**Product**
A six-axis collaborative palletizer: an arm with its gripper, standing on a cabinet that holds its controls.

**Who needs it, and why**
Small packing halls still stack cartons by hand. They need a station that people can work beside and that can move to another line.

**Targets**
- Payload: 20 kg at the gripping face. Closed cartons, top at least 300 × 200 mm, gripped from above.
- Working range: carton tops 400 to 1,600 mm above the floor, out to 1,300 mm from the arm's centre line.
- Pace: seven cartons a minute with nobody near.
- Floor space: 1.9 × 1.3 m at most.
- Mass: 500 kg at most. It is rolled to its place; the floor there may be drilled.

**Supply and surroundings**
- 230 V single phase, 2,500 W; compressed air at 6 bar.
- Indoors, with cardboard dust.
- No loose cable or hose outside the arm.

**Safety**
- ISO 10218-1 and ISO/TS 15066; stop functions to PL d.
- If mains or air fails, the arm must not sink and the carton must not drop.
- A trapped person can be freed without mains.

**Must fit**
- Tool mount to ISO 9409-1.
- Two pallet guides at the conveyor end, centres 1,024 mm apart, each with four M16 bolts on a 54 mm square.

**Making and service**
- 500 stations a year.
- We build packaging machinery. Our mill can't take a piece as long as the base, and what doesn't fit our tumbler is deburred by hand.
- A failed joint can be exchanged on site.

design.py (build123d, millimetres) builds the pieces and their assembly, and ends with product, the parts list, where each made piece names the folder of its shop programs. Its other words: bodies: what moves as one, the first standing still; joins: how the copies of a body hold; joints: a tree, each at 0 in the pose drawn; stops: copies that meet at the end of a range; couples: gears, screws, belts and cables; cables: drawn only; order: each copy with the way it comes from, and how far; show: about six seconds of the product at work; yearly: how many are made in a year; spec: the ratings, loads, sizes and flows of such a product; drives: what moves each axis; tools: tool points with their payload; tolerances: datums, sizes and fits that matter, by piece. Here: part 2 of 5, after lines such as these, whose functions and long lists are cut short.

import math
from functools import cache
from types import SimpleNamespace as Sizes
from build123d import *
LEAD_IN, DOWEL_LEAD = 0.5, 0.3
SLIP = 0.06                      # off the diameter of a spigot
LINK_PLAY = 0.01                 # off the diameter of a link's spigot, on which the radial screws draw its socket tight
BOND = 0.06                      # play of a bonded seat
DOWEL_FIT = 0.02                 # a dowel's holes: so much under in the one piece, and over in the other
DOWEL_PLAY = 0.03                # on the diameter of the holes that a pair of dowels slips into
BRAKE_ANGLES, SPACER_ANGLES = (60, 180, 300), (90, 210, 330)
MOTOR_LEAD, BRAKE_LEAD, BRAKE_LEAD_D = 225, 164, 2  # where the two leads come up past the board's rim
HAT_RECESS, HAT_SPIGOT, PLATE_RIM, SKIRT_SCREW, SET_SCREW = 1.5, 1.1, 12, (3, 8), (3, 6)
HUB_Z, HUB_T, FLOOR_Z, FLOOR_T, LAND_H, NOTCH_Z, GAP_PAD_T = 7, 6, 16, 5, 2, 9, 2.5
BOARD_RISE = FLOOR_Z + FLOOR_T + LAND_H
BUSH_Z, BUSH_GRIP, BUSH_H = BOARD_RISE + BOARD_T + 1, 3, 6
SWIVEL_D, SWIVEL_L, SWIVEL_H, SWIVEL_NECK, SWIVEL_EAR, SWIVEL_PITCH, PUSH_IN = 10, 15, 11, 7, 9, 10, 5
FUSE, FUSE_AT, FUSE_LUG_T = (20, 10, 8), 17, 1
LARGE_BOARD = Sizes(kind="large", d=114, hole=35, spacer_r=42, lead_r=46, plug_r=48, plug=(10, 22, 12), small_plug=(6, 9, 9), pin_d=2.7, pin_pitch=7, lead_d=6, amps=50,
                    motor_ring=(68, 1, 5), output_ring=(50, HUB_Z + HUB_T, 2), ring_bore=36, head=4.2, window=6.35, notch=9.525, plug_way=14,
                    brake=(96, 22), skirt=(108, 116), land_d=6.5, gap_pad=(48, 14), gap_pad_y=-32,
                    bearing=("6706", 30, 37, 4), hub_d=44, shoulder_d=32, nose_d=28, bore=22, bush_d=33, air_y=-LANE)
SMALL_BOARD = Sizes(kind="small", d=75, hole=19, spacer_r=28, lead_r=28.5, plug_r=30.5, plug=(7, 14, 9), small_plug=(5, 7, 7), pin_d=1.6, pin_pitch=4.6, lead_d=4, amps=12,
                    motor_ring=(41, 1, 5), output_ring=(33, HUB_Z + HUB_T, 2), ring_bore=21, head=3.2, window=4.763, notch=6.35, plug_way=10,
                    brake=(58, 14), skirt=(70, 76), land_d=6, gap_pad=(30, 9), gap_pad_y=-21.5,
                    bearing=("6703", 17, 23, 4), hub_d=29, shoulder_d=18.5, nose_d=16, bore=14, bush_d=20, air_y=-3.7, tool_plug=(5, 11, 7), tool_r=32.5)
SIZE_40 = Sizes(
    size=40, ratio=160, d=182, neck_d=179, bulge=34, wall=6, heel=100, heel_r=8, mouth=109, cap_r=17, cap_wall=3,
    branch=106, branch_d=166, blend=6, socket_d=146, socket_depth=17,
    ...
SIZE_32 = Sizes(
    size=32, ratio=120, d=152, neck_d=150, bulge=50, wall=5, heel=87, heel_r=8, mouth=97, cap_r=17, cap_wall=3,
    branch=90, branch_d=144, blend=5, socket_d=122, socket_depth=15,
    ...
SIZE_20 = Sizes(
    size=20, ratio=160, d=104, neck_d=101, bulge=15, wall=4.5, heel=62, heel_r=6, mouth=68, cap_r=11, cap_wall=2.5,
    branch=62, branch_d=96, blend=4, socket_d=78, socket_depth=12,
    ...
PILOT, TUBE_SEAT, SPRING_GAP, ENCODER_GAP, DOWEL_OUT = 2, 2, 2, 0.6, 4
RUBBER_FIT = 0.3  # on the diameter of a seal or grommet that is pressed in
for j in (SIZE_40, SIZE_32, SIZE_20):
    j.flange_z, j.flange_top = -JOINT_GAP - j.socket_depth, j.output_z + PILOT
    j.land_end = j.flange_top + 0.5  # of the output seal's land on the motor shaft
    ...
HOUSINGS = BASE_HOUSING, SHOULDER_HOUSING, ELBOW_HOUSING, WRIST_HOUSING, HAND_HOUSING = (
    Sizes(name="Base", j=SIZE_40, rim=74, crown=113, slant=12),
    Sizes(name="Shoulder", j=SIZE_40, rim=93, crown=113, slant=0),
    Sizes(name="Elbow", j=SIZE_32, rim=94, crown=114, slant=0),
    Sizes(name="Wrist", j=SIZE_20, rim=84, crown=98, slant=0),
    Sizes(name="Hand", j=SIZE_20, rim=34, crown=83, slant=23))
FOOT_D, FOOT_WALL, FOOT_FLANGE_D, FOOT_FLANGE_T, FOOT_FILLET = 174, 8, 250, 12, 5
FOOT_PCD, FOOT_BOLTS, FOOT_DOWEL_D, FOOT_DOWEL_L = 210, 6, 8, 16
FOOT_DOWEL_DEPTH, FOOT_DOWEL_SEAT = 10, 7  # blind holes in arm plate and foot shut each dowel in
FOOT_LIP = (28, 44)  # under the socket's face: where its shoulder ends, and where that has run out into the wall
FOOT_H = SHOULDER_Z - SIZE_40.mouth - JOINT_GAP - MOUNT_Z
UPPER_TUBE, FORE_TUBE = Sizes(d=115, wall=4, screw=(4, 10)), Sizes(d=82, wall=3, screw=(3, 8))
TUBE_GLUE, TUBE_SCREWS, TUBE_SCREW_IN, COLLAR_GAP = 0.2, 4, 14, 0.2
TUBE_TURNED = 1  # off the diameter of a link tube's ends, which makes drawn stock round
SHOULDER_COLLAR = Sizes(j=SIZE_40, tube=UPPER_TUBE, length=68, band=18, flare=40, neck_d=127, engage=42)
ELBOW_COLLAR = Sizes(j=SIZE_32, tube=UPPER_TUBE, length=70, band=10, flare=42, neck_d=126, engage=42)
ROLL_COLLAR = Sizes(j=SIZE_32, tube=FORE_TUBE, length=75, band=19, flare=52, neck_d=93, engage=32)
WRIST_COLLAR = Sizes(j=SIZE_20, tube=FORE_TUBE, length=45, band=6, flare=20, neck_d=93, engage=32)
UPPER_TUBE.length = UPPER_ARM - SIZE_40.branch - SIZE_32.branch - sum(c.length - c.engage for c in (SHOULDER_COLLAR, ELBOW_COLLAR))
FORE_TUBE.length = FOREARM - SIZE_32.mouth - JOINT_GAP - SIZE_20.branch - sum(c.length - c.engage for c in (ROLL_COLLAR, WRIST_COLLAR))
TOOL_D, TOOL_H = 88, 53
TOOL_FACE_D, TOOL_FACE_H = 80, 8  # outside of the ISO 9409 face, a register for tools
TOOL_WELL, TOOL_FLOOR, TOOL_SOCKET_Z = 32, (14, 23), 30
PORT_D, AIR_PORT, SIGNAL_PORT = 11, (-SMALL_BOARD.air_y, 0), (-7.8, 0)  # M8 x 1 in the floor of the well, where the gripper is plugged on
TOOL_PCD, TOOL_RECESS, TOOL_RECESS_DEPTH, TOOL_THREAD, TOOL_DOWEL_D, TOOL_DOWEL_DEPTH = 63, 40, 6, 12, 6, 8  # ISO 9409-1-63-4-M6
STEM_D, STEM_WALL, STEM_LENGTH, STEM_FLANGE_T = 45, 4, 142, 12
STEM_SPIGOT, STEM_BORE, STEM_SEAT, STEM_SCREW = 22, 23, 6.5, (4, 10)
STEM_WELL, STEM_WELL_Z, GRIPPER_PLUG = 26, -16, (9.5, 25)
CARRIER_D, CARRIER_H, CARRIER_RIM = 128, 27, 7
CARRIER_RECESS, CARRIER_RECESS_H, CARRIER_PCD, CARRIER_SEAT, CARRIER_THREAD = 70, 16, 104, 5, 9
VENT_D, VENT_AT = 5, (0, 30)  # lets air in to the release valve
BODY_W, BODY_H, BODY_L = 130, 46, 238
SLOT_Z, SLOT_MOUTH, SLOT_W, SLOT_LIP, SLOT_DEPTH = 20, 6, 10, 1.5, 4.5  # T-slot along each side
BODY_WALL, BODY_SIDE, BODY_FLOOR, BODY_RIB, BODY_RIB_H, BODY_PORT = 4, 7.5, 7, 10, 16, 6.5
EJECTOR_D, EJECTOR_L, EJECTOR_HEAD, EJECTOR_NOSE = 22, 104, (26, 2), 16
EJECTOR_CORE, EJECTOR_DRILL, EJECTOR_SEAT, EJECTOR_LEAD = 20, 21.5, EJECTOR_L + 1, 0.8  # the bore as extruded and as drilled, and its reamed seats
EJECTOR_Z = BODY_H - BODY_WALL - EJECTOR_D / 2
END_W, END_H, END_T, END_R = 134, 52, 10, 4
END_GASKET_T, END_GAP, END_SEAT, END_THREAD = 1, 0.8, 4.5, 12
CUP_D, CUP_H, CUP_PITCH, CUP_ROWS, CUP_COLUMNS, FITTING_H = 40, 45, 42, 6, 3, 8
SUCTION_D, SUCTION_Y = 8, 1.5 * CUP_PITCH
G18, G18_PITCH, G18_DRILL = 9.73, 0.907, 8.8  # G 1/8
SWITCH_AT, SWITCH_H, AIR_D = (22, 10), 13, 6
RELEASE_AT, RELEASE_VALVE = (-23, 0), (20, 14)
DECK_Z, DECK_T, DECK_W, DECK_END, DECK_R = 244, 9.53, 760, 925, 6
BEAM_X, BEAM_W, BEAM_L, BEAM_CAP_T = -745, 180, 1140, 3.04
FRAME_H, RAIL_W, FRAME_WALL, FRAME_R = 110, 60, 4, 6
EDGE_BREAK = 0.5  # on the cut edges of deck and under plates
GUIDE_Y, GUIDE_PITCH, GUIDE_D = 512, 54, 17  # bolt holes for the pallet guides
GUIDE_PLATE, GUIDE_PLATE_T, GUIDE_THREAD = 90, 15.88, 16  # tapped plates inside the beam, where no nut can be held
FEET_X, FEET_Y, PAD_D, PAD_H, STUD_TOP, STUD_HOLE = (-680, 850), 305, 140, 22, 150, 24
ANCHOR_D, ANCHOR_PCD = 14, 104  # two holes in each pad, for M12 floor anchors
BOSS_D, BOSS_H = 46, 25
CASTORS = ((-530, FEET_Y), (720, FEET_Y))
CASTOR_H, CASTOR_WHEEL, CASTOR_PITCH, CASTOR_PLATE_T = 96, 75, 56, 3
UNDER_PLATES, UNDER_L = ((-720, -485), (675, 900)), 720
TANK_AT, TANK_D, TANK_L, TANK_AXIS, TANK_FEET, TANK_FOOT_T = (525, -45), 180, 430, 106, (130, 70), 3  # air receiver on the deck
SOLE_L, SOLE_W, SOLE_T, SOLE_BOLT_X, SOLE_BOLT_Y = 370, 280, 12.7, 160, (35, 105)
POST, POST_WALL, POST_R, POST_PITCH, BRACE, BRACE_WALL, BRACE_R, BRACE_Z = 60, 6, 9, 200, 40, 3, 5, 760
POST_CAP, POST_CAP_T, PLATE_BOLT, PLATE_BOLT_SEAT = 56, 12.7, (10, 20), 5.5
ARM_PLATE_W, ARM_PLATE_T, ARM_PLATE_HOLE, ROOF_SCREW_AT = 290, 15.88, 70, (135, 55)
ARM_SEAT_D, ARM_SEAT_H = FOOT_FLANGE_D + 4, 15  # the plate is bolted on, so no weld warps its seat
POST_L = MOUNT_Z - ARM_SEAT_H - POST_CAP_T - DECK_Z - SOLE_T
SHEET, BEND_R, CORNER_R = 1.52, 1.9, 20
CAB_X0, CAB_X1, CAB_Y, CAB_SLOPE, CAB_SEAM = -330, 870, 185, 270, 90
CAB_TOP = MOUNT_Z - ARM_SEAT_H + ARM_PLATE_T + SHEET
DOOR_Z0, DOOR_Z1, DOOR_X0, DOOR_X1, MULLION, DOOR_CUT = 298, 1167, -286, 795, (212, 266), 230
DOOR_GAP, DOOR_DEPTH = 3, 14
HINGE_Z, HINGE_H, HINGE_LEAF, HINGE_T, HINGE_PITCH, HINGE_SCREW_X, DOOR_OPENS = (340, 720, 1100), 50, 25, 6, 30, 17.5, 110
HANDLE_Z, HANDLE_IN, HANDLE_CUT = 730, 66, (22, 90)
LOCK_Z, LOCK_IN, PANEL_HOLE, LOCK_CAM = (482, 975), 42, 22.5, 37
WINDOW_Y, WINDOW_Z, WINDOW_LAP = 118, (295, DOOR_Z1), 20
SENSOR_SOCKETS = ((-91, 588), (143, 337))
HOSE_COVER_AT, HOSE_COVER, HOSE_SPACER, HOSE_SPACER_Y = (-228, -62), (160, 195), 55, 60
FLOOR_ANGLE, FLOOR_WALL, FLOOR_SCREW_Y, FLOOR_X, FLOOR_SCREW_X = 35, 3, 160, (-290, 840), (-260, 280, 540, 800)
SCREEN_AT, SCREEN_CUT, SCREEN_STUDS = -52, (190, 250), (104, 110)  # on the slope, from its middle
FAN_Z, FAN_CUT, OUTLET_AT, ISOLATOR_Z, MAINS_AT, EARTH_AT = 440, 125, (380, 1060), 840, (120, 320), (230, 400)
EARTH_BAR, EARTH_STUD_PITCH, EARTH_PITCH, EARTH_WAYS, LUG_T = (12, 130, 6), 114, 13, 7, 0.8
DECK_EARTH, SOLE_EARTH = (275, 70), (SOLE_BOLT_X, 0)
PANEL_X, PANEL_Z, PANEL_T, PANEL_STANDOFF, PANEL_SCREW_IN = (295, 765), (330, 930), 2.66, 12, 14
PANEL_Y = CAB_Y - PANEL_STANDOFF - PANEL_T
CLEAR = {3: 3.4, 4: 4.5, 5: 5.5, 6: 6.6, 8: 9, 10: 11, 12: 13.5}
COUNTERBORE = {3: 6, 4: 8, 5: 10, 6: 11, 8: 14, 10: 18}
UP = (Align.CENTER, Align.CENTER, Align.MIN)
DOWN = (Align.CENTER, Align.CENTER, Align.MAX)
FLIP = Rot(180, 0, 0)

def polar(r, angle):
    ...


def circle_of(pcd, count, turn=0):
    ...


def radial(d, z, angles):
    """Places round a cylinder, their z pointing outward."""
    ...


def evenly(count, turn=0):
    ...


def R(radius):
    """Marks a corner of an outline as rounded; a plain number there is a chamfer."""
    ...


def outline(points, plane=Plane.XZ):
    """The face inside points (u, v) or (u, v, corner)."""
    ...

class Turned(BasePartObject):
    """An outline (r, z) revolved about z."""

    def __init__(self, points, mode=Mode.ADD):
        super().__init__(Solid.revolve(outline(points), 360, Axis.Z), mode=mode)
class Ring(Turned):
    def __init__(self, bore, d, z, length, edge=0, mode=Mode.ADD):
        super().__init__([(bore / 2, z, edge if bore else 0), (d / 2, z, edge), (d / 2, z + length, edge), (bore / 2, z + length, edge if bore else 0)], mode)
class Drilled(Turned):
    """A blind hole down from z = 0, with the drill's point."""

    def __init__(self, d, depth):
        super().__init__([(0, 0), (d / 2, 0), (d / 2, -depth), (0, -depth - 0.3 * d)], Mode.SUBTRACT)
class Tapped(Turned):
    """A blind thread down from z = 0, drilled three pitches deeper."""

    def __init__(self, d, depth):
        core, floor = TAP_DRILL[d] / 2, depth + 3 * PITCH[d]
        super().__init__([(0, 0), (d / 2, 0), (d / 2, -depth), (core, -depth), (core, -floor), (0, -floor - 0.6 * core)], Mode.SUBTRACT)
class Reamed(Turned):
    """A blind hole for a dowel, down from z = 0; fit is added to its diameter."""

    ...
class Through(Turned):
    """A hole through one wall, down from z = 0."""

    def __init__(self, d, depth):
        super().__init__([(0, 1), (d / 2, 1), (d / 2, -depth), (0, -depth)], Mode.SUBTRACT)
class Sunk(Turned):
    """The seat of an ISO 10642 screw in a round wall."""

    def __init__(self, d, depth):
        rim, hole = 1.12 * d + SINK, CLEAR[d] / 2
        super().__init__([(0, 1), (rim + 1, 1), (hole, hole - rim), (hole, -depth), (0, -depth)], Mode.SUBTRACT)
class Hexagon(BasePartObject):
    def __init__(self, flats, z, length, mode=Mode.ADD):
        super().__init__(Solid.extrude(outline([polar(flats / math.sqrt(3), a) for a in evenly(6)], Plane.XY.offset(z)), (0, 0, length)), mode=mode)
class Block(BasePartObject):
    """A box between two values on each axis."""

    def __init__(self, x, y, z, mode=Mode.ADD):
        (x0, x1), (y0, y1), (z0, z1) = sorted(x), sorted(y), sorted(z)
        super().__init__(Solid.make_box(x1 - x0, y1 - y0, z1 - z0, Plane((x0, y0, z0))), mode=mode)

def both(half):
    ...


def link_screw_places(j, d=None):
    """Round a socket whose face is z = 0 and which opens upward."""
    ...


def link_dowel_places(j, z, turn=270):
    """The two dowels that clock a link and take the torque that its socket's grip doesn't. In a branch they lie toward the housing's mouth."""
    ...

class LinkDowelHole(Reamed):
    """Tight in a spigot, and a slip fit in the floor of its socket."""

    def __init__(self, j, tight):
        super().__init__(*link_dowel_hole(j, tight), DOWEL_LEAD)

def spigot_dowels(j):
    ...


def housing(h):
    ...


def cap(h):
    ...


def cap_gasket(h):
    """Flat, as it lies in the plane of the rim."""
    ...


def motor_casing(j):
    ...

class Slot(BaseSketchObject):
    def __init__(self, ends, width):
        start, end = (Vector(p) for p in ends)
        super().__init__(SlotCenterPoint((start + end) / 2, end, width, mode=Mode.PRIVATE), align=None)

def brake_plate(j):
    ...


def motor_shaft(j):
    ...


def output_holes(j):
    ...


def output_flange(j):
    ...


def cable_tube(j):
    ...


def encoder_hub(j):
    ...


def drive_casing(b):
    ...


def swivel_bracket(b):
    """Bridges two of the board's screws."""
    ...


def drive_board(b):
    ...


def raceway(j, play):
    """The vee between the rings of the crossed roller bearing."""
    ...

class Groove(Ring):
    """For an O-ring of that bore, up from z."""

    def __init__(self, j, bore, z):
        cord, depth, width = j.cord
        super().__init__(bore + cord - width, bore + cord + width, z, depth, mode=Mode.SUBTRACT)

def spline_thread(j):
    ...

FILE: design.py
def circular_spline(j):
    r = j.spline_d / 2
    with BuildPart() as part:
        Turned([(r, j.output_z, LEAD_IN), (j.output_d / 2, j.output_z, LEAD_IN), *raceway(j, 0), (j.output_d / 2, j.hat_z - 1), (r + 2, j.hat_z - 1), (r + 2, sum(j.cam)), (r, sum(j.cam))])
        Groove(j, j.rings[1], j.output_z)
        with Locations([(x, y, j.output_z) for x, y in output_holes(j)]):
            Cylinder(j.output_screw[0] / 2, spline_thread(j), align=UP, mode=Mode.SUBTRACT)
    return part.part


def wave_generator(j):
    with BuildPart() as part:
        Ring(j.seat_d, j.spline_d - 2.3, *j.cam, 0.4)
        Block((j.seat_d / 2 - j.flat + 0.02, j.seat_d / 2 + 1), both(j.seat_d / 4), (j.cam[0] + 0.4, sum(j.cam) - 1))  # flat of its bore
    return part.part


def stator(j):
    d, bore, z, stack = j.stator
    with BuildPart() as part:
        Ring(bore, d - BOND, z, stack, 0.4)
        Ring(bore + 2, d - 5, z - j.winding, stack + 2 * j.winding, 2)  # end windings
    return part.part


def brake_body(j):
    (d, length), (z, hub) = j.brake, j.disc
    hole, disc = j.clip[1] / 2 + 3, j.disc_d / 2 + 1
    with BuildPart() as part:
        Turned([(hole, j.brake_z), (d / 2, j.brake_z, LEAD_IN), (d / 2, j.brake_back, LEAD_IN), (hole, j.brake_back), (hole, z + 5.1), (disc, z + 5.1), (disc, z + 0.9), (hole, z + 0.9)])
        with Locations([(*polar(j.brake_r, a), j.brake_back) for a in BRAKE_ANGLES]):
            Through(CLEAR[j.brake_screw[0]], length)
        with BuildSketch(Plane.XY.offset(j.brake_z)):  # notch for the motor lead
            SlotCenterPoint(polar(j.board.lead_r + 5, MOTOR_LEAD), polar(j.board.lead_r, MOTOR_LEAD), j.lead_d + 2)
        extrude(amount=length, mode=Mode.SUBTRACT)
    return part.part


def brake_disc(j):
    z, hub = j.disc
    with BuildPart() as part:
        Ring(j.seat_d, j.clip[1] + 4, z, hub, 0.4)
        Ring(j.seat_d + 2, j.disc_d, z + 1, 4)
        Block((j.seat_d / 2 - j.flat + 0.02, j.seat_d / 2 + 1), both(j.seat_d / 4), (z + 1, z + hub - 0.4))  # flat of its bore
    return part.part


def dust_seal(j):
    """Its lip is drawn free, 0.6 into the output flange."""
    lip, rim, width = (j.socket_d - SLIP) / 2 - 0.6, (j.gear_d + RUBBER_FIT) / 2, j.output_z - 0.5
    with BuildPart() as part:
        Turned([(lip, 0.5), (lip + 2, 0), (rim, 0), (rim, width, 0.4), (lip + 2, width), (lip, width - 1)])
    return part.part


def lip_seal(bore, d, width):
    """Its lip is drawn free, 0.4 into the shaft; the grease lies below z = 0."""
    shaft, rim = bore / 2, (d + RUBBER_FIT) / 2
    with BuildPart() as part:
        Turned([(shaft + 0.6, 0), (rim, 0), (rim, width, 0.4), (shaft + 0.6, width), (shaft - 0.4, 0.4 * width), (shaft - 0.4, 0.25 * width)])
    return part.part


def wave_spring(j):
    """Drawn 0.3 into the bearing. Its preload is more than the wave generator's thrust."""
    (thick, waves, _), seat = j.spring, j.bearing[2] / 2
    heights = (-0.3, SPRING_GAP - thick)
    with BuildPart() as part:
        for k, angle in enumerate(evenly(2 * waves)):
            step = 180 / waves
            for start, end, z0, z1 in ((0, step / 3, heights[k % 2], heights[k % 2]), (step / 3, step, heights[k % 2], heights[1 - k % 2])):
                loft([outline([(seat - 2.8, z), (seat - 0.3, z), (seat - 0.3, z + thick), (seat - 2.8, z + thick)], Plane.XZ.rotated((0, 0, angle + a)))
                      for a, z in ((start, z0), (end, z1))], ruled=True)
    return part.part


def circlip(j):
    with BuildPart() as part:
        Ring(j.groove[0], j.clip[1], 0, j.clip[0])
        Block((0, j.seat_d), both(j.seat_d / 12), both(j.seat_d), Mode.SUBTRACT)
    return part.part


def bearing_rings(owner):
    _, bore, d, width = owner.bearing
    race = lambda r: [(r, 0), (r, 0.25 * width), (r + 0.12 * (d - bore), width / 2), (r, 0.75 * width), (r, width)]  # the balls in their groove
    between = (bore + 0.32 * (d - bore)) / 2
    with BuildPart() as inner:
        Turned([(bore / 2, width, 0.3), (bore / 2, 0, 0.3), *race(between)])
    with BuildPart() as outer:
        Turned([(d / 2, width, 0.3), (d / 2, 0, 0.3), *race(between + 0.05)])
    return inner.part, outer.part


def read_head(b, d, z, thick):
    """Hangs under the board, over a magnetic ring of those sizes."""
    with BuildPart() as part:
        Block((d / 2 - b.head, d / 2 + 1), both(b.d / 22), (z + thick + ENCODER_GAP - BOARD_RISE, 0))
    return part.part


def ring_screw_place(j, r):
    """Over the flat of the motor shaft."""
    _, z, thick = j.board.motor_ring
    return radial(2 * r, j.brake_back + z + thick / 2, [0])[0]


def motor_ring(j):
    d, z, thick = j.board.motor_ring
    with BuildPart() as part:
        Ring(j.seat_d - 1, d, j.brake_back + z, thick, 0.3)
        with Locations(ring_screw_place(j, d / 2)):
            Through(SET_SCREW[0], (d - j.seat_d) / 2 + 1)
    return part.part


def edge_bush(b):
    """Pushed over the hub's nose; the lines leave over its rounded mouth."""
    grip, bore = (b.nose_d - RUBBER_FIT / 3) / 2, b.bore / 2
    with BuildPart() as part:
        Turned([(grip, 0, 0.3), (b.bush_d / 2, 0), (b.bush_d / 2, BUSH_H, R(0.5)), (bore, BUSH_H, R(2.4)), (bore, BUSH_GRIP), (grip, BUSH_GRIP)])
    return part.part


def gap_pad(b):
    """Under the bridge; drawn free, 0.5 into the board."""
    with BuildPart() as part:
        with Locations((0, b.gap_pad_y, -LAND_H)):
            Box(*b.gap_pad, GAP_PAD_T, align=UP)
    return part.part


def air_swivel():
    """z = 0 lies on the bracket. The collet below turns with the tube in the hollow shaft; it is drawn as one with its body."""
    r = SWIVEL_D / 2
    with BuildPart() as part:
        Block((-r, SWIVEL_L), (-SWIVEL_EAR - 4, r), (0, SWIVEL_H))
        fillet(part.edges().filter_by(Axis.Z), 1.5)
        Ring(0, SWIVEL_D, -SWIVEL_NECK, SWIVEL_NECK)
        for mouth, depth in ((Pos(0, 0, -SWIVEL_NECK) * FLIP, SWIVEL_NECK + SWIVEL_H / 2), (Pos(SWIVEL_L, 0, SWIVEL_H / 2) * Rot(0, 90, 0), SWIVEL_L + 1)):
            with Locations(mouth):
                Through(AIR_D, PUSH_IN)
                Through(AIR_D - 2, depth)
        with Locations([Pos(x, -SWIVEL_EAR) * FLIP for x in (0, SWIVEL_PITCH)]):
            Through(3, 7)
    return part.part


def wrist_fuse():
    """A blade fuse in its holder, whose lug lies under a screw at the origin."""
    length, width, height = FUSE
    with BuildPart() as part:
        with BuildSketch():
            Slot([(0, 0), (FUSE_AT, 0)], 7)
            Circle(CLEAR[3] / 2, mode=Mode.SUBTRACT)
        extrude(amount=FUSE_LUG_T)
        with Locations((FUSE_AT, 0)):
            Box(length, width, height, align=UP)
    return part.part


@cache
def plug(depth, width, height):
    """A keyed plug in its socket; a bus plug passes through the cable tubes."""
    with BuildPart() as part:
        Box(depth, width, 0.6 * height, align=UP)
        Box(0.8 * depth, 0.85 * width, height, align=UP)
        Block((0, depth / 2 + 0.6), both(width / 8), (0.3 * height, 0.9 * height))  # latch
    return part.part


# ---------------------------------------------------------------- foot, links and tool flange
def socket_outline(j, top):
    """Down the inside of a socket that opens upward, as far as its shoulder."""
    return [(j.socket_d / 2, top, LEAD_IN), (j.socket_d / 2, top - j.socket_depth), (j.link_bore / 2, top - j.socket_depth, LEAD_IN)]


def foot_outline():
    j, inside = SIZE_40, FOOT_D / 2 - FOOT_WALL
    return [(inside, 0, 1), (FOOT_FLANGE_D / 2, 0, 1), (FOOT_FLANGE_D / 2, FOOT_FLANGE_T, 2), (FOOT_D / 2, FOOT_FLANGE_T, R(FOOT_FILLET)), (FOOT_D / 2, FOOT_H, 1),
            *socket_outline(j, FOOT_H), (j.link_bore / 2, FOOT_H - FOOT_LIP[0]), (inside, FOOT_H - FOOT_LIP[1])]


def foot_link_dowels():
    return link_dowel_places(SIZE_40, FOOT_H - SIZE_40.socket_depth, SIZE_40.dowel_turn - 90)


def foot_dowels():
    return circle_of(FOOT_PCD, 2, 90)


def make_arm_foot():
    with BuildPart() as part:
        Turned(foot_outline())
        with Locations(Pos(0, 0, FOOT_FLANGE_T)):
            with Locations(circle_of(FOOT_PCD, FOOT_BOLTS)):
                Through(CLEAR[10], FOOT_FLANGE_T)
        with Locations([Pos(x, y) * FLIP for x, y in foot_dowels()]):
            Reamed(FOOT_DOWEL_D, DOWEL_PLAY, FOOT_DOWEL_SEAT)
        with Locations(foot_link_dowels()):
            LinkDowelHole(SIZE_40, False)
        with Locations([Pos(0, 0, FOOT_H) * p for p in link_screw_places(SIZE_40, FOOT_D)]):
            Sunk(SIZE_40.link_screw[0], (FOOT_D - SIZE_40.socket_d) / 2 + 1)
    return part.part


def collar_neck(c):
    """From the band over the flare and into the tube's seat."""
    seat = (c.tube.d - TUBE_TURNED + TUBE_GLUE) / 2
    return [(c.j.branch_d / 2, c.band, R(8)), (c.neck_d / 2, c.flare, R(16)), (c.neck_d / 2, c.length, 1.5), (seat, c.length, 1), (seat, c.length - c.engage)]


def collar_outline(c):
    """z = 0 is the face of the housing's branch, which the spigot enters."""
    j, floor = c.j, c.length - c.engage
    spigot, bore, tube = (j.socket_d - LINK_PLAY) / 2, j.link_bore / 2, c.tube.d / 2 - c.tube.wall
    inside = [(tube, floor), (tube, floor - 5), (bore, floor - 5 - (bore - tube))] if bore > tube else [(bore, floor)]
    return [(bore, -j.socket_depth, LEAD_IN), (spigot, -j.socket_depth, 1), (spigot, COLLAR_GAP), (j.branch_d / 2, COLLAR_GAP, LEAD_IN), *collar_neck(c), *inside]


def roll_collar_outline():
    """z = 0 is its own socket's face."""
    c, j = ROLL_COLLAR, ROLL_COLLAR.j
    tube, floor = c.tube.d / 2 - c.tube.wall, c.length - c.engage
    return [(j.socket_d / 2, 0, LEAD_IN), (j.branch_d / 2, 0, 1), *collar_neck(c), (tube, floor), (tube, floor - 4), (j.link_bore / 2, j.socket_depth + 8),
            (j.link_bore / 2, j.socket_depth, LEAD_IN), (j.socket_d / 2, j.socket_depth)]


def tube_screw_places(c):
    return radial(c.neck_d, c.length - TUBE_SCREW_IN, evenly(TUBE_SCREWS, 45))


def collar(c):
    j = c.j
    with BuildPart() as part:
        Turned(collar_outline(c))
        with Locations(link_screw_places(j, j.socket_d)):
            Through(j.link_screw[0], (j.socket_d - j.link_bore) / 2 + 1)
        with Locations(spigot_dowels(j)):
            LinkDowelHole(j, True)
        with Locations(tube_screw_places(c)):
            Sunk(c.tube.screw[0], (c.neck_d - c.tube.d + TUBE_TURNED) / 2 + 1)
    return part.part


def roll_collar_dowels():
    return [FLIP * p for p in link_dowel_places(SIZE_32, -SIZE_32.socket_depth, SIZE_32.dowel_turn)]


def make_roll_collar():
    c, j = ROLL_COLLAR, ROLL_COLLAR.j
    with BuildPart() as part:
        Turned(roll_collar_outline())
        with Locations([FLIP * p for p in link_screw_places(j)]):
            Sunk(j.link_screw[0], (j.branch_d - j.socket_d) / 2 + 1)
        with Locations(roll_collar_dowels()):
            LinkDowelHole(j, False)
        with Locations(tube_screw_places(c)):
            Sunk(c.tube.screw[0], (c.neck_d - c.tube.d + TUBE_TURNED) / 2 + 1)
    return part.part


def tube_holes(tube, first, second):
    return [p for z in (first.engage - TUBE_SCREW_IN, tube.length - second.engage + TUBE_SCREW_IN) for p in radial(tube.d - TUBE_TURNED, z, evenly(TUBE_SCREWS, 45))]


def link_outline(tube, first, second):
    r, seat, bore, low, high = tube.d / 2, (tube.d - TUBE_TURNED) / 2, tube.d / 2 - tube.wall, first.engage, tube.length - second.engage
    return [(bore, 0), (seat, 0, LEAD_IN), (seat, low), (r, low + 1), (r, high - 1), (seat, high), (seat, tube.length, LEAD_IN), (bore, tube.length)]


def link_tube(tube, first, second):
    with BuildPart() as part:
        Turned(link_outline(tube, first, second))
        with Locations(tube_holes(tube, first, second)):
            Through(tube.screw[0], tube.wall + 1)
    return part.part


def tool_flange_outline(core=0):
    """z = 0 is the ISO 9409 face; core: radius at which the outline crosses the floor."""
    j, (low, high) = SIZE_20, TOOL_FLOOR
    return [(TOOL_RECESS / 2, 0, LEAD_IN), (TOOL_FACE_D / 2, 0, 1), (TOOL_FACE_D / 2, TOOL_FACE_H, R(0.5)), (TOOL_D / 2, TOOL_FACE_H, 1), (TOOL_D / 2, TOOL_H, 1), *socket_outline(j, TOOL_H), (j.link_bore / 2, high, R(2)),
            (core, high), (core, low), (TOOL_WELL / 2, low, R(1)), (TOOL_WELL / 2, TOOL_RECESS_DEPTH, LEAD_IN), (TOOL_RECESS / 2, TOOL_RECESS_DEPTH)]


def tool_socket_place():
    return radial(TOOL_D, TOOL_SOCKET_Z, [90])[0]


def tool_link_dowels():
    return link_dowel_places(SIZE_20, TOOL_H - SIZE_20.socket_depth, SIZE_20.dowel_turn + 90)


def make_tool_flange():
    with BuildPart() as part:
        Turned(tool_flange_outline())
        with Locations([Pos(x, y) * FLIP for x, y in circle_of(TOOL_PCD, 4, 45)]):
            Tapped(6, TOOL_THREAD)
        with Locations(Pos(TOOL_PCD / 2, 0) * FLIP):
            Reamed(TOOL_DOWEL_D, -DOWEL_FIT, TOOL_DOWEL_DEPTH)
        with Locations([Pos(0, 0, TOOL_H) * p for p in link_screw_places(SIZE_20, TOOL_D)]):
            Sunk(SIZE_20.link_screw[0], (TOOL_D - SIZE_20.socket_d) / 2 + 1)
        with Locations(tool_link_dowels()):
            LinkDowelHole(SIZE_20, False)
        with Locations([(x, y, TOOL_FLOOR[1]) for x, y in (AIR_PORT, SIGNAL_PORT)]):
            Through(8, TOOL_FLOOR[1] - TOOL_FLOOR[0])
        with Locations(tool_socket_place()):  # M8 x 1 for the tool socket
            Through(8, TOOL_D / 4)
    return part.part


def tool_socket():
    with BuildPart() as part:
        Turned([(0, -11), (4, -11, 0.5), (4, 0), (PORT_D / 2, 0), (PORT_D / 2, 2), (4, 2), (4, 6), (3, 6), (3, 1), (0, 1)])
    return part.part


def gripper_plug():
    """Stands on the socket's collar."""
    d, length = GRIPPER_PLUG
    with BuildPart() as part:
        Turned([(0, 4), (4, 4), (4, 0), (d / 2, 0, 0.3), (d / 2, length, 1), (0, length)])
    return part.part


def flange_fitting():
    """Push-in fitting with an inside hexagon.."""
    with BuildPart() as part:
        Turned([(2, -4), (4, -4, 0.5), (4, 0), (PORT_D / 2, 0), (PORT_D / 2, 14, 1), (AIR_D / 2, 14), (AIR_D / 2, 14 - PUSH_IN), (2, 14 - PUSH_IN)])
        Hexagon(4, -4, 8, Mode.SUBTRACT)
    return part.part


# ---------------------------------------------------------------- gripper
def stem_spigot(z, way):
    """Out along a spigot that enters the stem, and back down its bore."""
    r = STEM_D / 2 - STEM_WALL - 0.1
    return [(r, z), (r, z + way * STEM_SPIGOT, 1), (STEM_BORE / 2, z + way * STEM_SPIGOT, 1)]


def stem_screw_places(d, z):
    return radial(d, z, evenly(4))


def stem_flange_outline():
    """z = 0 bears on the tool flange."""
    pilot = (TOOL_RECESS - SLIP) / 2
    return [(STEM_WELL / 2, 4, 1), (pilot, 4, LEAD_IN), (pilot, 0), (TOOL_D / 2, 0, LEAD_IN), (TOOL_D / 2, -STEM_FLANGE_T, 2), *stem_spigot(-STEM_FLANGE_T, -1),
            (STEM_BORE / 2, STEM_WELL_Z - 2), (STEM_WELL / 2, STEM_WELL_Z)]


def make_stem_flange():
    with BuildPart() as part:
        Turned(stem_flange_outline())
        with Locations(Pos(0, 0, -STEM_FLANGE_T) * FLIP):
            with Locations(circle_of(TOOL_PCD, 4, 45)):
                Through(COUNTERBORE[6], STEM_SEAT)
                Through(CLEAR[6], STEM_FLANGE_T)
            with Locations((TOOL_PCD / 2, 0)):
                Through(TOOL_DOWEL_D + DOWEL_FIT, STEM_FLANGE_T)
        with Locations(stem_screw_places(STEM_D - 2 * STEM_WALL, -STEM_FLANGE_T - STEM_SPIGOT / 2)):
            Through(STEM_SCREW[0], 9)
    return part.part


def stem_holes():
    return stem_screw_places(STEM_D, STEM_SPIGOT / 2) + stem_screw_places(STEM_D, STEM_LENGTH - STEM_SPIGOT / 2)


def make_stem():
    with BuildPart() as part:
        Ring(STEM_D - 2 * STEM_WALL, STEM_D, 0, STEM_LENGTH)
        with Locations(stem_holes()):
            Sunk(STEM_SCREW[0], STEM_WALL + 1)
    return part.part


def carrier_outline():
    return [(CARRIER_RECESS / 2, 0, LEAD_IN), (CARRIER_D / 2, 0, LEAD_IN), (CARRIER_D / 2, CARRIER_RIM, R(2)), (STEM_D / 2 + 3, CARRIER_H), *stem_spigot(CARRIER_H, 1),
            (STEM_BORE / 2, CARRIER_RECESS_H + 6), (STEM_BORE / 2 + 6, CARRIER_RECESS_H), (CARRIER_RECESS / 2, CARRIER_RECESS_H, R(2))]


def make_carrier():
    with BuildPart() as part:
        Turned(carrier_outline())
        with Locations([(x, y, CARRIER_H) for x, y in circle_of(CARRIER_PCD, 4, 45)]):
            Through(COUNTERBORE[5], CARRIER_H - CARRIER_SEAT)
            Through(CLEAR[5], CARRIER_H)
        with Locations((*VENT_AT, CARRIER_H)):
            Through(VENT_D, CARRIER_H - CARRIER_RECESS_H + 1)
        with Locations(stem_screw_places(STEM_D - 2 * STEM_WALL, CARRIER_H + STEM_SPIGOT / 2)):
            Through(STEM_SCREW[0], 9)
    return part.part


def body_ports():
    """The four end screws, as (x, z) in the section."""
    return [(x, z) for x in both(BODY_W / 2 - BODY_PORT) for z in (BODY_PORT, BODY_H - BODY_PORT)]


def end_screw_places():
    return [Pos(x, side * BODY_L / 2, z) * Rot(-side * 90, 0, 0) for side in (1, -1) for x, z in body_ports()]


def ejector_places():
    return [Pos(0, side * BODY_L / 2, EJECTOR_Z) * Rot(-side * 90, 0, 0) for side in (1, -1)]


def cup_places():
    return [((i - (CUP_COLUMNS - 1) / 2) * CUP_PITCH, (k - (CUP_ROWS - 1) / 2) * CUP_PITCH) for k in range(CUP_ROWS) for i in range(CUP_COLUMNS)]


def body_section():
    """The extrusion: one vacuum chamber round the bore of the ejectors, with ribs for the carrier's screws."""
    with BuildSketch() as section:
        RectangleRounded(BODY_W, BODY_H, 3, align=(Align.CENTER, Align.MIN))
        for turn in (0, 180):
            with Locations(Pos(0, SLOT_Z) * Rot(0, 0, turn)):
                with Locations((BODY_W / 2, 0)):
                    Rectangle(2 * SLOT_DEPTH, SLOT_MOUTH, mode=Mode.SUBTRACT)
                with Locations((BODY_W / 2 - (SLOT_LIP + SLOT_DEPTH) / 2, 0)):
                    RectangleRounded(SLOT_DEPTH - SLOT_LIP, SLOT_W, 0.5, mode=Mode.SUBTRACT)
        with BuildSketch(mode=Mode.SUBTRACT) as chamber:
            with Locations((0, BODY_FLOOR)):
                Rectangle(BODY_W - 2 * BODY_SIDE, BODY_H - BODY_FLOOR - BODY_WALL, align=(Align.CENTER, Align.MIN))
            with Locations(body_ports()):
                Rectangle(10, 10, mode=Mode.SUBTRACT)
            with Locations([(x, BODY_H) for x in both(polar(CARRIER_PCD / 2, 45)[0])]):
                Rectangle(BODY_RIB, 2 * BODY_RIB_H, mode=Mode.SUBTRACT)
            with Locations((0, EJECTOR_Z)):
                Circle(EJECTOR_D / 2 + BODY_WALL, mode=Mode.SUBTRACT)
                Rectangle(EJECTOR_D + 2 * BODY_WALL, BODY_H, align=(Align.CENTER, Align.MIN), mode=Mode.SUBTRACT)
            fillet([v for v in chamber.vertices() if abs(v.Y - EJECTOR_Z) > 0.1 or abs(v.X) > EJECTOR_D], 1.5)
        with Locations((0, EJECTOR_Z)):
            Circle(EJECTOR_CORE / 2, mode=Mode.SUBTRACT)
    return section.sketch


def make_vacuum_body():
    section = body_section()
    with BuildPart() as part:
        extrude(Plane.XZ * section, BODY_L / 2, both=True)
        with Locations([Pos(x, y) * FLIP for x, y in cup_places()]):
            Through(G18, BODY_FLOOR)
        with Locations([Pos(0, y) * FLIP for y in both(SUCTION_Y)]):  # suction holes of the ejectors
            Through(SUCTION_D, EJECTOR_Z)
        with Locations(ejector_places()):
            Drilled(EJECTOR_DRILL, EJECTOR_SEAT)
            Turned([(0, 0), (EJECTOR_D / 2 + EJECTOR_LEAD, 0), (EJECTOR_D / 2, -EJECTOR_LEAD), (EJECTOR_D / 2, -EJECTOR_SEAT), (0, -EJECTOR_SEAT)], Mode.SUBTRACT)
        with Locations((0, 0, BODY_H)):
            Through(G18, BODY_WALL + 3)
            with Locations(RELEASE_AT):
                Through(G18, BODY_WALL)
            with Locations(SWITCH_AT):
                Through(5, BODY_WALL)
            with Locations(circle_of(CARRIER_PCD, 4, 45)):
                Tapped(5, CARRIER_THREAD)
        with Locations(end_screw_places()):
            Tapped(4, END_THREAD)
    return part.part


def make_end_plate():
    """z = 0 faces the body; y is the body's height."""
    with BuildPart() as part:
        with BuildSketch():
            with Locations((0, BODY_H / 2)):
                RectangleRounded(END_W, END_H, END_R)
        extrude(amount=END_T)
        chamfer(part.edges().group_by(Axis.Z)[-1], 1)
        with Locations([(x, y, END_T) for x, y in body_ports()]):
            Through(COUNTERBORE[4], END_SEAT)
            Through(CLEAR[4], END_T)
        with Locations(Pos(0, EJECTOR_Z) * FLIP):
            Through(EJECTOR_HEAD[0] + 1, EJECTOR_HEAD[1] - END_GAP)
            Through(EJECTOR_NOSE + 0.5, END_T)
    return part.part


def make_end_gasket():
    with BuildPart() as part:
        with BuildSketch():
            RectangleRounded(BODY_W, BODY_H, 3, align=(Align.CENTER, Align.MIN))
            with Locations(body_ports()):
                Circle(CLEAR[4] / 2, mode=Mode.SUBTRACT)
            with Locations((0, EJECTOR_Z)):
                Circle(EJECTOR_HEAD[0] / 2 + 0.2, mode=Mode.SUBTRACT)
        extrude(amount=END_GASKET_T)
    return part.part


def ejector():
    """z = 0 is the body's end face."""
    r, (head, thick) = EJECTOR_D / 2 - 0.05, EJECTOR_HEAD
    waist = SUCTION_Y - BODY_L / 2
    with BuildPart() as part:
        Turned([(1.5, -EJECTOR_L), (r, -EJECTOR_L, 1), (r, waist - 12), (r - 3, waist - 10), (r - 3, waist + 10), (r, waist + 12), (r, 0), (head / 2, 0), (head / 2, thick),
                (EJECTOR_NOSE / 2, thick), (EJECTOR_NOSE / 2, END_GAP + END_T, 0.5), (4, END_GAP + END_T), (4, waist - 8), (1.5, waist - 20)])
        with Locations((0, 0, waist)):
            Cylinder(3, EJECTOR_D, rotation=(90, 0, 0), mode=Mode.SUBTRACT)
    return part.part


def cup_fitting():
    """G 1/8 stud with a self-closing ball valve, and a barb for the cup."""
    with BuildPart() as part:
        Hexagon(14, -FITTING_H, FITTING_H)
        Turned([(0, 6), (G18 / 2, 6, 0.5), (G18 / 2, 0), (5, -FITTING_H), (5, -FITTING_H - 6), (5.5, -FITTING_H - 6), (4.5, -FITTING_H - 9), (0, -FITTING_H - 9)])
        Ring(0, 5, -20, 30, mode=Mode.SUBTRACT)
    return part.part


def suction_cup():
    """Bellows of three folds and a lip, hanging from z = 0."""
    r, waist, fold = CUP_D / 2, CUP_D / 2 - 6, (CUP_H - 3) / 6
    outside = [(r if k % 2 == 0 else waist, -3 - fold * (k + 0.5) if k < 6 else -CUP_H) for k in range(7)]
    with BuildPart() as part:
        Turned([(4.8, 0), (r - 4, 0), *[(u, v, R(1.5)) for u, v in outside[:-1]], outside[-1], *[(u - 2, v) for u, v in outside[::-1]], (4.8, -6)])
    return part.part


def air_fitting():
    with BuildPart() as part:
        Hexagon(12, 0, 6)
        Turned([(0, -4), (G18 / 2, -4, 0.5), (G18 / 2, 0), (5.5, 6), (5.5, 14, 1), (0, 14)])
        Turned([(0, -4), (2, -4), (2, 8), (AIR_D / 2, 8), (AIR_D / 2, 14), (0, 14)], Mode.SUBTRACT)
    return part.part


def release_valve():
    """Lets the air of the carrier's recess into the chamber.."""
    d, height = RELEASE_VALVE
    with BuildPart() as part:
        Turned([(0, -4), (G18 / 2, -4, 0.5), (G18 / 2, 0), (d / 2, 0, 0.5), (d / 2, height, 1), (0, height)])
        with Locations((0, 0, 2.5)):
            Cylinder(1.5, d, rotation=(90, 0, 0), mode=Mode.SUBTRACT)
    return part.part


def vacuum_switch():
    with BuildPart() as part:
        Turned([(0, -4), (2.5, -4, 0.4), (2.5, 0), (6, 0), (6, SWITCH_H, 1), (0, SWITCH_H)])
    return part.part


# ---------------------------------------------------------------- the pieces that come in several sizes
def make_base_housing():
    return housing(BASE_HOUSING)


def make_base_cap():
    return cap(BASE_HOUSING)


def make_base_gasket():
    return cap_gasket(BASE_HOUSING)


def make_shoulder_housing():
    return housing(SHOULDER_HOUSING)


def make_shoulder_cap():
    return cap(SHOULDER_HOUSING)


def make_shoulder_gasket():
    return cap_gasket(SHOULDER_HOUSING)


def make_elbow_housing():
    return housing(ELBOW_HOUSING)


def make_elbow_cap():
    return cap(ELBOW_HOUSING)


def make_elbow_gasket():
    return cap_gasket(ELBOW_HOUSING)


def make_wrist_housing():
    return housing(WRIST_HOUSING)


def make_wrist_cap():
    return cap(WRIST_HOUSING)


def make_wrist_gasket():
    return cap_gasket(WRIST_HOUSING)


def make_hand_housing():
    return housing(HAND_HOUSING)


def make_hand_cap():
    return cap(HAND_HOUSING)


def make_hand_gasket():
    return cap_gasket(HAND_HOUSING)


def make_motor_casing_40():
    return motor_casing(SIZE_40)


def make_brake_plate_40():
    return brake_plate(SIZE_40)


def make_motor_shaft_40():
    return motor_shaft(SIZE_40)


def make_output_flange_40():
    return output_flange(SIZE_40)


def make_cable_tube_40():
    return cable_tube(SIZE_40)


def make_encoder_hub_40():
    return encoder_hub(SIZE_40)


def make_motor_casing_32():
    return motor_casing(SIZE_32)


def make_brake_plate_32():
    return brake_plate(SIZE_32)


def make_motor_shaft_32():
    return motor_shaft(SIZE_32)


def make_output_flange_32():
    return output_flange(SIZE_32)


def make_cable_tube_32():
    return cable_tube(SIZE_32)


def make_encoder_hub_32():
    return encoder_hub(SIZE_32)


def make_motor_casing_20():
    return motor_casing(SIZE_20)


def make_brake_plate_20():
    return brake_plate(SIZE_20)


def make_motor_shaft_20():
    return motor_shaft(SIZE_20)


def make_output_flange_20():
    return output_flange(SIZE_20)


def make_cable_tube_20():
    return cable_tube(SIZE_20)


def make_encoder_hub_20():
    return encoder_hub(SIZE_20)


def make_drive_board_large():
    return drive_board(LARGE_BOARD)

def make_drive_board_small():
    return drive_board(SMALL_BOARD)


def make_drive_casing_large():
    return drive_casing(LARGE_BOARD)


def make_drive_casing_small():
    return drive_casing(SMALL_BOARD)


def make_swivel_bracket_large():
    return swivel_bracket(LARGE_BOARD)


def make_swivel_bracket_small():
    return swivel_bracket(SMALL_BOARD)


def make_shoulder_collar():
    return collar(SHOULDER_COLLAR)


def make_elbow_collar():
    return collar(ELBOW_COLLAR)


def make_wrist_collar():
    return collar(WRIST_COLLAR)


def make_upper_arm_tube():
    return link_tube(UPPER_TUBE, SHOULDER_COLLAR, ELBOW_COLLAR)


def make_forearm_tube():
    return link_tube(FORE_TUBE, ROLL_COLLAR, WRIST_COLLAR)


# ---------------------------------------------------------------- base
def box_tube(width, height, wall, r, length):
    """Along z from 0."""
    with BuildPart() as part:
        with BuildSketch():
            RectangleRounded(width, height, r)
            RectangleRounded(width - 2 * wall, height - 2 * wall, r - wall, mode=Mode.SUBTRACT)
        extrude(amount=length)
    return part.part


def guide_holes():
    return [(BEAM_X + BEAM_W / 2 + dx, y + dy) for y in both(GUIDE_Y) for dx in both(GUIDE_PITCH / 2) for dy in both(GUIDE_PITCH / 2)]


def sole_bolts():
    return [(x, side * y) for x in both(SOLE_BOLT_X) for side in (-1, 1) for y in SOLE_BOLT_Y]


def floor_screws():
    return [(x, y) for y in both(FLOOR_SCREW_Y) for x in FLOOR_SCREW_X]


def tank_screws():
    return [(TANK_AT[0] + x, TANK_AT[1] + y) for x in both(TANK_FEET[0]) for y in both(TANK_FEET[1])]


def feet():
    return [(x, y) for x in FEET_X for y in both(FEET_Y)]


def castor_screws(end):
    x, y = CASTORS[end]
    return [(x + dx, side + dy) for side in both(y) for dx in both(CASTOR_PITCH / 2) for dy in both(CASTOR_PITCH / 2)]


def deck_blank():
    side = [(BEAM_X, BEAM_L / 2, R(DECK_R)), (BEAM_X + BEAM_W, BEAM_L / 2, R(DECK_R)), (BEAM_X + BEAM_W, DECK_W / 2, R(DECK_R)), (DECK_END, DECK_W / 2, R(DECK_R))]
    with BuildPart() as part:
        extrude(outline([*side, *[(x, -y, r) for x, y, r in side[::-1]]], Plane.XY), DECK_T, dir=(0, 0, 1))
        for places, d in ((guide_holes(), GUIDE_D), (sole_bolts(), CLEAR[12]), ([*floor_screws(), *tank_screws(), DECK_EARTH], 6)):
            with Locations([(x, y, DECK_T) for x, y in places]):
                Through(d, DECK_T)
    return part.part


def make_deck_plate():
    blank, r = deck_blank(), GUIDE_D / 2
    with BuildPart() as part:
        add(blank)
        chamfer([e for face in part.faces().filter_by(Plane.XY) for e in face.outer_wire().edges()], EDGE_BREAK)
        with Locations([(x, y, DECK_T) for x, y in guide_holes()]):
            Cone(r, r + EDGE_BREAK, EDGE_BREAK, align=DOWN, mode=Mode.SUBTRACT)
    return part.part


BEAM_TUBE_L = BEAM_L - 2 * BEAM_CAP_T


def beam_holes():
    """(x, z, diameter, side): the guide holes on top (+y), the holes for the feet's studs below."""
    middle = BEAM_X + BEAM_W / 2
    return [(x - middle, BEAM_TUBE_L / 2 + y, GUIDE_D, 1) for x, y in guide_holes()] + [(FEET_X[0] - middle, BEAM_TUBE_L / 2 + y, STUD_HOLE, -1) for y in both(FEET_Y)]


def make_beam():
    tube = box_tube(BEAM_W, FRAME_H, FRAME_WALL, FRAME_R, BEAM_TUBE_L)
    with BuildPart() as part:
        add(tube)
        for x, z, d, side in beam_holes():
            with Locations(Pos(x, side * FRAME_H / 2, z) * Rot(-90 * side, 0, 0)):
                Through(d, FRAME_WALL + 1)
    return part.part


def make_beam_cap():
    with BuildPart() as part:
        with BuildSketch():
            RectangleRounded(BEAM_W - 2, FRAME_H - 2, FRAME_R - 1)
        extrude(amount=BEAM_CAP_T)
    return part.part


def make_guide_plate():
    """Tapped M16 for the four bolts of a pallet guide."""
    with BuildPart() as part:
        with BuildSketch():
            RectangleRounded(GUIDE_PLATE, GUIDE_PLATE, 5)
            with GridLocations(GUIDE_PITCH, GUIDE_PITCH, 2, 2):
                Circle(GUIDE_THREAD / 2, mode=Mode.SUBTRACT)
        extrude(amount=GUIDE_PLATE_T)
    return part.part


SIDE_RAIL_L = DECK_END - BEAM_X - BEAM_W - RAIL_W / 2  # along the middle of the tube
REAR_RAIL_L = DECK_W - RAIL_W


def mitred_rail(length, at_start):
    """Mitred at 45 degrees, the long side toward +x."""
    tube = box_tube(RAIL_W, FRAME_H, FRAME_WALL, FRAME_R, length + RAIL_W * (1 + at_start))
    with BuildPart() as part:
        add(Pos(0, 0, -RAIL_W * at_start) * tube)
        split(bisect_by=Plane((0, 0, length), z_dir=(-1, 0, 1)), keep=Keep.BOTTOM)
        if at_start:
            split(bisect_by=Plane((0, 0, 0), z_dir=(1, 0, 1)), keep=Keep.TOP)
    return part.part


def make_side_rail():
    return mitred_rail(SIDE_RAIL_L, False)


def make_rear_rail():
    return mitred_rail(REAR_RAIL_L, True)


def make_cross_member():
    return box_tube(RAIL_W, FRAME_H, FRAME_WALL, FRAME_R, DECK_W - 2 * RAIL_W)


def under_blank(end):
    x0, x1 = UNDER_PLATES[end]
    with BuildPart() as part:
        with BuildSketch():
            with Locations(((x0 + x1) / 2, 0)):
                RectangleRounded(x1 - x0, UNDER_L, 10)
            with Locations([(FEET_X[end], y) for y in both(FEET_Y)]):
                Circle(STUD_HOLE / 2, mode=Mode.SUBTRACT)
            with Locations(castor_screws(end)):
                Circle(4, mode=Mode.SUBTRACT)
        extrude(amount=DECK_T)
    return part.part


def under_plate(end):
    blank = under_blank(end)
    with BuildPart() as part:
        add(blank)
        chamfer([e for face in part.faces().filter_by(Plane.XY) for e in face.outer_wire().edges()], EDGE_BREAK)
    return part.part


def make_front_under_plate():
    return under_plate(0)


def make_rear_under_plate():
    return under_plate(1)


def boss_outline(bore=20):
    return [(bore / 2, 0), (BOSS_D / 2, 0, 1), (BOSS_D / 2, BOSS_H, 1), (bore / 2, BOSS_H)]


def make_foot_boss():
    with BuildPart() as part:
        Turned(boss_outline())
    return part.part


def levelling_foot():
    with BuildPart() as part:
        Turned([(0, 0), (PAD_D / 2, 0, 2), (PAD_D / 2, 10, R(5)), (20, PAD_H), (14, PAD_H + 8), (10, PAD_H + 8), (10, STUD_TOP, 1.5), (0, STUD_TOP)])
        Hexagon(24, PAD_H + 8, 12)
        with Locations([(x, y, PAD_H) for x, y in circle_of(ANCHOR_PCD, 2, 90)]):
            Through(ANCHOR_D, PAD_H)
    return part.part


CASTOR_AXLE = (20, 0, CASTOR_WHEEL / 2 - CASTOR_H)


def castor_fork():
    """z = 0 is the top of its plate."""
    x, _, z = CASTOR_AXLE
    with BuildPart() as part:
        with BuildSketch():
            RectangleRounded(CASTOR_PITCH + 20, CASTOR_PITCH + 20, 8)
            with GridLocations(CASTOR_PITCH, CASTOR_PITCH, 2, 2):
                Circle(CLEAR[8] / 2, mode=Mode.SUBTRACT)
        extrude(amount=-CASTOR_PLATE_T)
        Ring(0, 56, -17, 15, 1)
        for y in (-16, 19):
            extrude(outline([(-20, -15), (20, -15), (x + 12, z - 10, R(8)), (x - 12, z - 10, R(8))], Plane.XZ.offset(-y)), 3, dir=(0, -1, 0))
        with Locations(Pos(CASTOR_AXLE) * Rot(90, 0, 0)):
            Cylinder(5, 40)
    return part.part


# ---------------------------------------------------------------- pedestal
def make_sole_plate():
    with BuildPart() as part:
        with BuildSketch():
            RectangleRounded(SOLE_L, SOLE_W, 12)
            with Locations(sole_bolts()):
                Circle(CLEAR[12] / 2, mode=Mode.SUBTRACT)
            with GridLocations(POST_PITCH, POST_PITCH, 2, 2):  # vents of the posts
                Circle(7, mode=Mode.SUBTRACT)
            with Locations(SOLE_EARTH):
                Circle(3, mode=Mode.SUBTRACT)
        extrude(amount=SOLE_T)
    return part.part


def make_post():
    return box_tube(POST, POST, POST_WALL, POST_R, POST_L)


def make_post_cap():
    """All four are welded on while they are bolted to a flat jig."""
    with BuildPart() as part:
        with BuildSketch():
            RectangleRounded(POST_CAP, POST_CAP, POST_R - 2)
            Circle(PLATE_BOLT[0] / 2, mode=Mode.SUBTRACT)
        extrude(amount=POST_CAP_T)
    return part.part


def posts():
    return [(x, y) for x in both(POST_PITCH / 2) for y in both(POST_PITCH / 2)]


def make_brace():
    return box_tube(BRACE, BRACE, BRACE_WALL, BRACE_R, POST_PITCH - POST)


def roof_screws():
    return [(x, y) for x in both(ROOF_SCREW_AT[0]) for y in both(ROOF_SCREW_AT[1])]


def arm_plate_blank():
    with BuildPart() as part:
        with BuildSketch():
            RectangleRounded(ARM_PLATE_W, ARM_PLATE_W, 15)
            Circle(ARM_PLATE_HOLE / 2, mode=Mode.SUBTRACT)
        extrude(amount=ARM_PLATE_T)
    return part.part


def make_arm_plate():
    blank = arm_plate_blank()
    with BuildPart() as part:
        add(blank)
        Ring(0, ARM_SEAT_D, ARM_SEAT_H, ARM_PLATE_T, mode=Mode.SUBTRACT)
        for places, d in ((circle_of(FOOT_PCD, FOOT_BOLTS), 10), (roof_screws(), 6)):
            with Locations([(x, y, ARM_PLATE_T) for x, y in places]):
                Through(d, ARM_PLATE_T)
        with Locations([(x, y, ARM_PLATE_T) for x, y in posts()]):
            Through(COUNTERBORE[PLATE_BOLT[0]], ARM_PLATE_T - PLATE_BOLT_SEAT)
            Through(CLEAR[PLATE_BOLT[0]], ARM_PLATE_T)
        with Locations([(x, y, ARM_SEAT_H) for x, y in foot_dowels()]):
            Reamed(FOOT_DOWEL_D, -DOWEL_FIT, FOOT_DOWEL_DEPTH)
    return part.part


# ---------------------------------------------------------------- cabinet
# The walls and roof are drawn where they stand. Each of these planes lies on an outer face, z pointing out.
DOOR_SIDE = Plane((0, -CAB_Y, 0), x_dir=(1, 0, 0), z_dir=(0, -1, 0))  # x, z
BACK_SIDE = Plane((0, CAB_Y, 0), x_dir=(-1, 0, 0), z_dir=(0, 1, 0))  # -x, z
FRONT_END = Plane((CAB_X0, 0, 0), x_dir=(0, -1, 0), z_dir=(-1, 0, 0))  # -y, z
SERVICE_FACE = FRONT_END.offset(-SHEET)
REAR_END = Plane((CAB_X1, 0, 0), x_dir=(0, 1, 0), z_dir=(1, 0, 0))  # y, z
ROOF_FACE = Plane.XY.offset(CAB_TOP)
CONSOLE = Plane((CAB_X1 - CAB_SLOPE / 2, 0, CAB_TOP - CAB_SLOPE / 2), x_dir=(1, 0, -1), z_dir=(1, 0, 1))
PANEL_FACE = Plane((0, PANEL_Y, 0), x_dir=(1, 0, 0), z_dir=(0, -1, 0))  # x, z


def on(plane, u, v, z=0, turn=0):
    return plane.location * Pos(u, v, z) * Rot(0, 0, turn)


def grown(points, by):
    """A convex outline, given anticlockwise, moved outward."""
    spots, out = [Vector(p) for p in points], []
    for k, here in enumerate(spots):
        a, b = ((q - p).normalized().cross(Vector(0, 0, 1)) for p, q in ((spots[k - 1], here), (here, spots[(k + 1) % len(spots)])))
        out.append(tuple(here + (a + b) * (by / (1 + a.dot(b))))[:2])
    return out


def rounded(points, r):
    return [(u, v, R(r)) for u, v in points]


OPENINGS = ([(DOOR_X0, DOOR_Z0), (MULLION[0], DOOR_Z0), (MULLION[0], DOOR_Z1), (DOOR_X0, DOOR_Z1)],
            [(MULLION[1], DOOR_Z0), (DOOR_X1, DOOR_Z0), (DOOR_X1, DOOR_Z1 - DOOR_CUT), (DOOR_X1 - DOOR_CUT, DOOR_Z1), (MULLION[1], DOOR_Z1)])
HINGE_X = (MULLION[0] - DOOR_GAP / 2, MULLION[1] + DOOR_GAP / 2)
HANDLES = ((DOOR_X0 + HANDLE_IN, HANDLE_Z), (DOOR_X1 - HANDLE_IN, HANDLE_Z))
# x, z and the way that the cam points
LOCKS = (((DOOR_X0 + LOCK_IN, LOCK_Z[0], 180), (DOOR_X0 + LOCK_IN, LOCK_Z[1], 180)),
         ((DOOR_X1 - LOCK_IN, LOCK_Z[0], 0), (DOOR_X1 + DOOR_Z1 - DOOR_CUT - LOCK_Z[1] - LOCK_IN * math.sqrt(2), LOCK_Z[1], 45)))
DOOR_EARTHS = ((MULLION[0] - 60, LOCK_Z[0]), (MULLION[1] + 60, LOCK_Z[0]))


def hinge_screws(door, leaf):
    """(x, z) of the screws of a door's hinges; leaf is 1 on the mullion and -1 on the door."""
    return [(HINGE_X[door] + leaf * (1 - 2 * door) * HINGE_SCREW_X, z + dz) for z in HINGE_Z for dz in both(HINGE_PITCH / 2)]


def window_studs():
    return [(y, z) for y in both(WINDOW_Y + WINDOW_LAP / 2) for z in (WINDOW_Z[0] + 90, sum(WINDOW_Z) / 2, WINDOW_Z[1] - 90)]


def panel_screws():
    return [(x, z) for x in (PANEL_X[0] + PANEL_SCREW_IN, PANEL_X[1] - PANEL_SCREW_IN) for z in (PANEL_Z[0] + PANEL_SCREW_IN, PANEL_Z[1] - PANEL_SCREW_IN)]


def earth_studs():
    return [(EARTH_AT[0], EARTH_AT[1] + z) for z in both(EARTH_STUD_PITCH / 2)]


def side_outline(x0):
    edge = R(BEND_R + SHEET)
    return [(x0, DECK_Z), (CAB_X1, DECK_Z), (CAB_X1, CAB_TOP - CAB_SLOPE, edge), (CAB_X1 - CAB_SLOPE, CAB_TOP, edge), (x0, CAB_TOP)]


def make_door_wall():
    """The door side, bent round the front end to a seam on the back."""
    x, y, seam = CAB_X0 + SHEET, CAB_Y - SHEET, CAB_X0 + CAB_SEAM
    plan = [(CAB_X1, -CAB_Y), (CAB_X0, -CAB_Y, R(CORNER_R)), (CAB_X0, CAB_Y, R(CORNER_R)), (seam, CAB_Y), (seam, y), (x, y, R(CORNER_R - SHEET)), (x, -y, R(CORNER_R - SHEET)), (CAB_X1, -y)]
    with BuildPart() as part:
        extrude(outline(plan, Plane.XY.offset(DECK_Z)), CAB_TOP - DECK_Z, dir=(0, 0, 1))
        extrude(outline(side_outline(CAB_X0 - 1), DOOR_SIDE.offset(1)), 2 * CAB_Y + 2, dir=(0, 1, 0), mode=Mode.INTERSECT)
        with BuildSketch(DOOR_SIDE):
            for opening in OPENINGS:
                add(outline(rounded(opening, 3), Plane.XY))
            with Locations(hinge_screws(0, 1) + hinge_screws(1, 1)):
                Circle(CLEAR[5] / 2)
        extrude(amount=-SHEET, mode=Mode.SUBTRACT)
        with BuildSketch(FRONT_END):
            with Locations((0, sum(WINDOW_Z) / 2)):
                RectangleRounded(2 * WINDOW_Y, WINDOW_Z[1] - WINDOW_Z[0], 4)
            with Locations(window_studs()):
                Circle(2)
            with Locations((-SENSOR_SOCKETS[1][0], SENSOR_SOCKETS[1][1])):
                Circle(8.1)
        extrude(amount=-SHEET, mode=Mode.SUBTRACT)
    return part.part


def make_back_wall():
    with BuildPart() as part:
        with BuildSketch(DOOR_SIDE.offset(-2 * CAB_Y)):
            add(outline(side_outline(CAB_X0 + CAB_SEAM), Plane.XY))
            with Locations(OUTLET_AT):
                RectangleRounded(FAN_CUT, FAN_CUT, 1, mode=Mode.SUBTRACT)
            with Locations(panel_screws()):
                Circle(4.35, mode=Mode.SUBTRACT)
            with Locations(earth_studs()):
                Circle(3, mode=Mode.SUBTRACT)
        extrude(amount=SHEET)
    return part.part


def screen_studs():
    return [(SCREEN_AT + u, v) for u in both(SCREEN_STUDS[0]) for v in both(SCREEN_STUDS[1])]


def hose_spacers():
    return [(HOSE_COVER_AT[0], HOSE_COVER_AT[1] + y) for y in both(HOSE_SPACER_Y)]
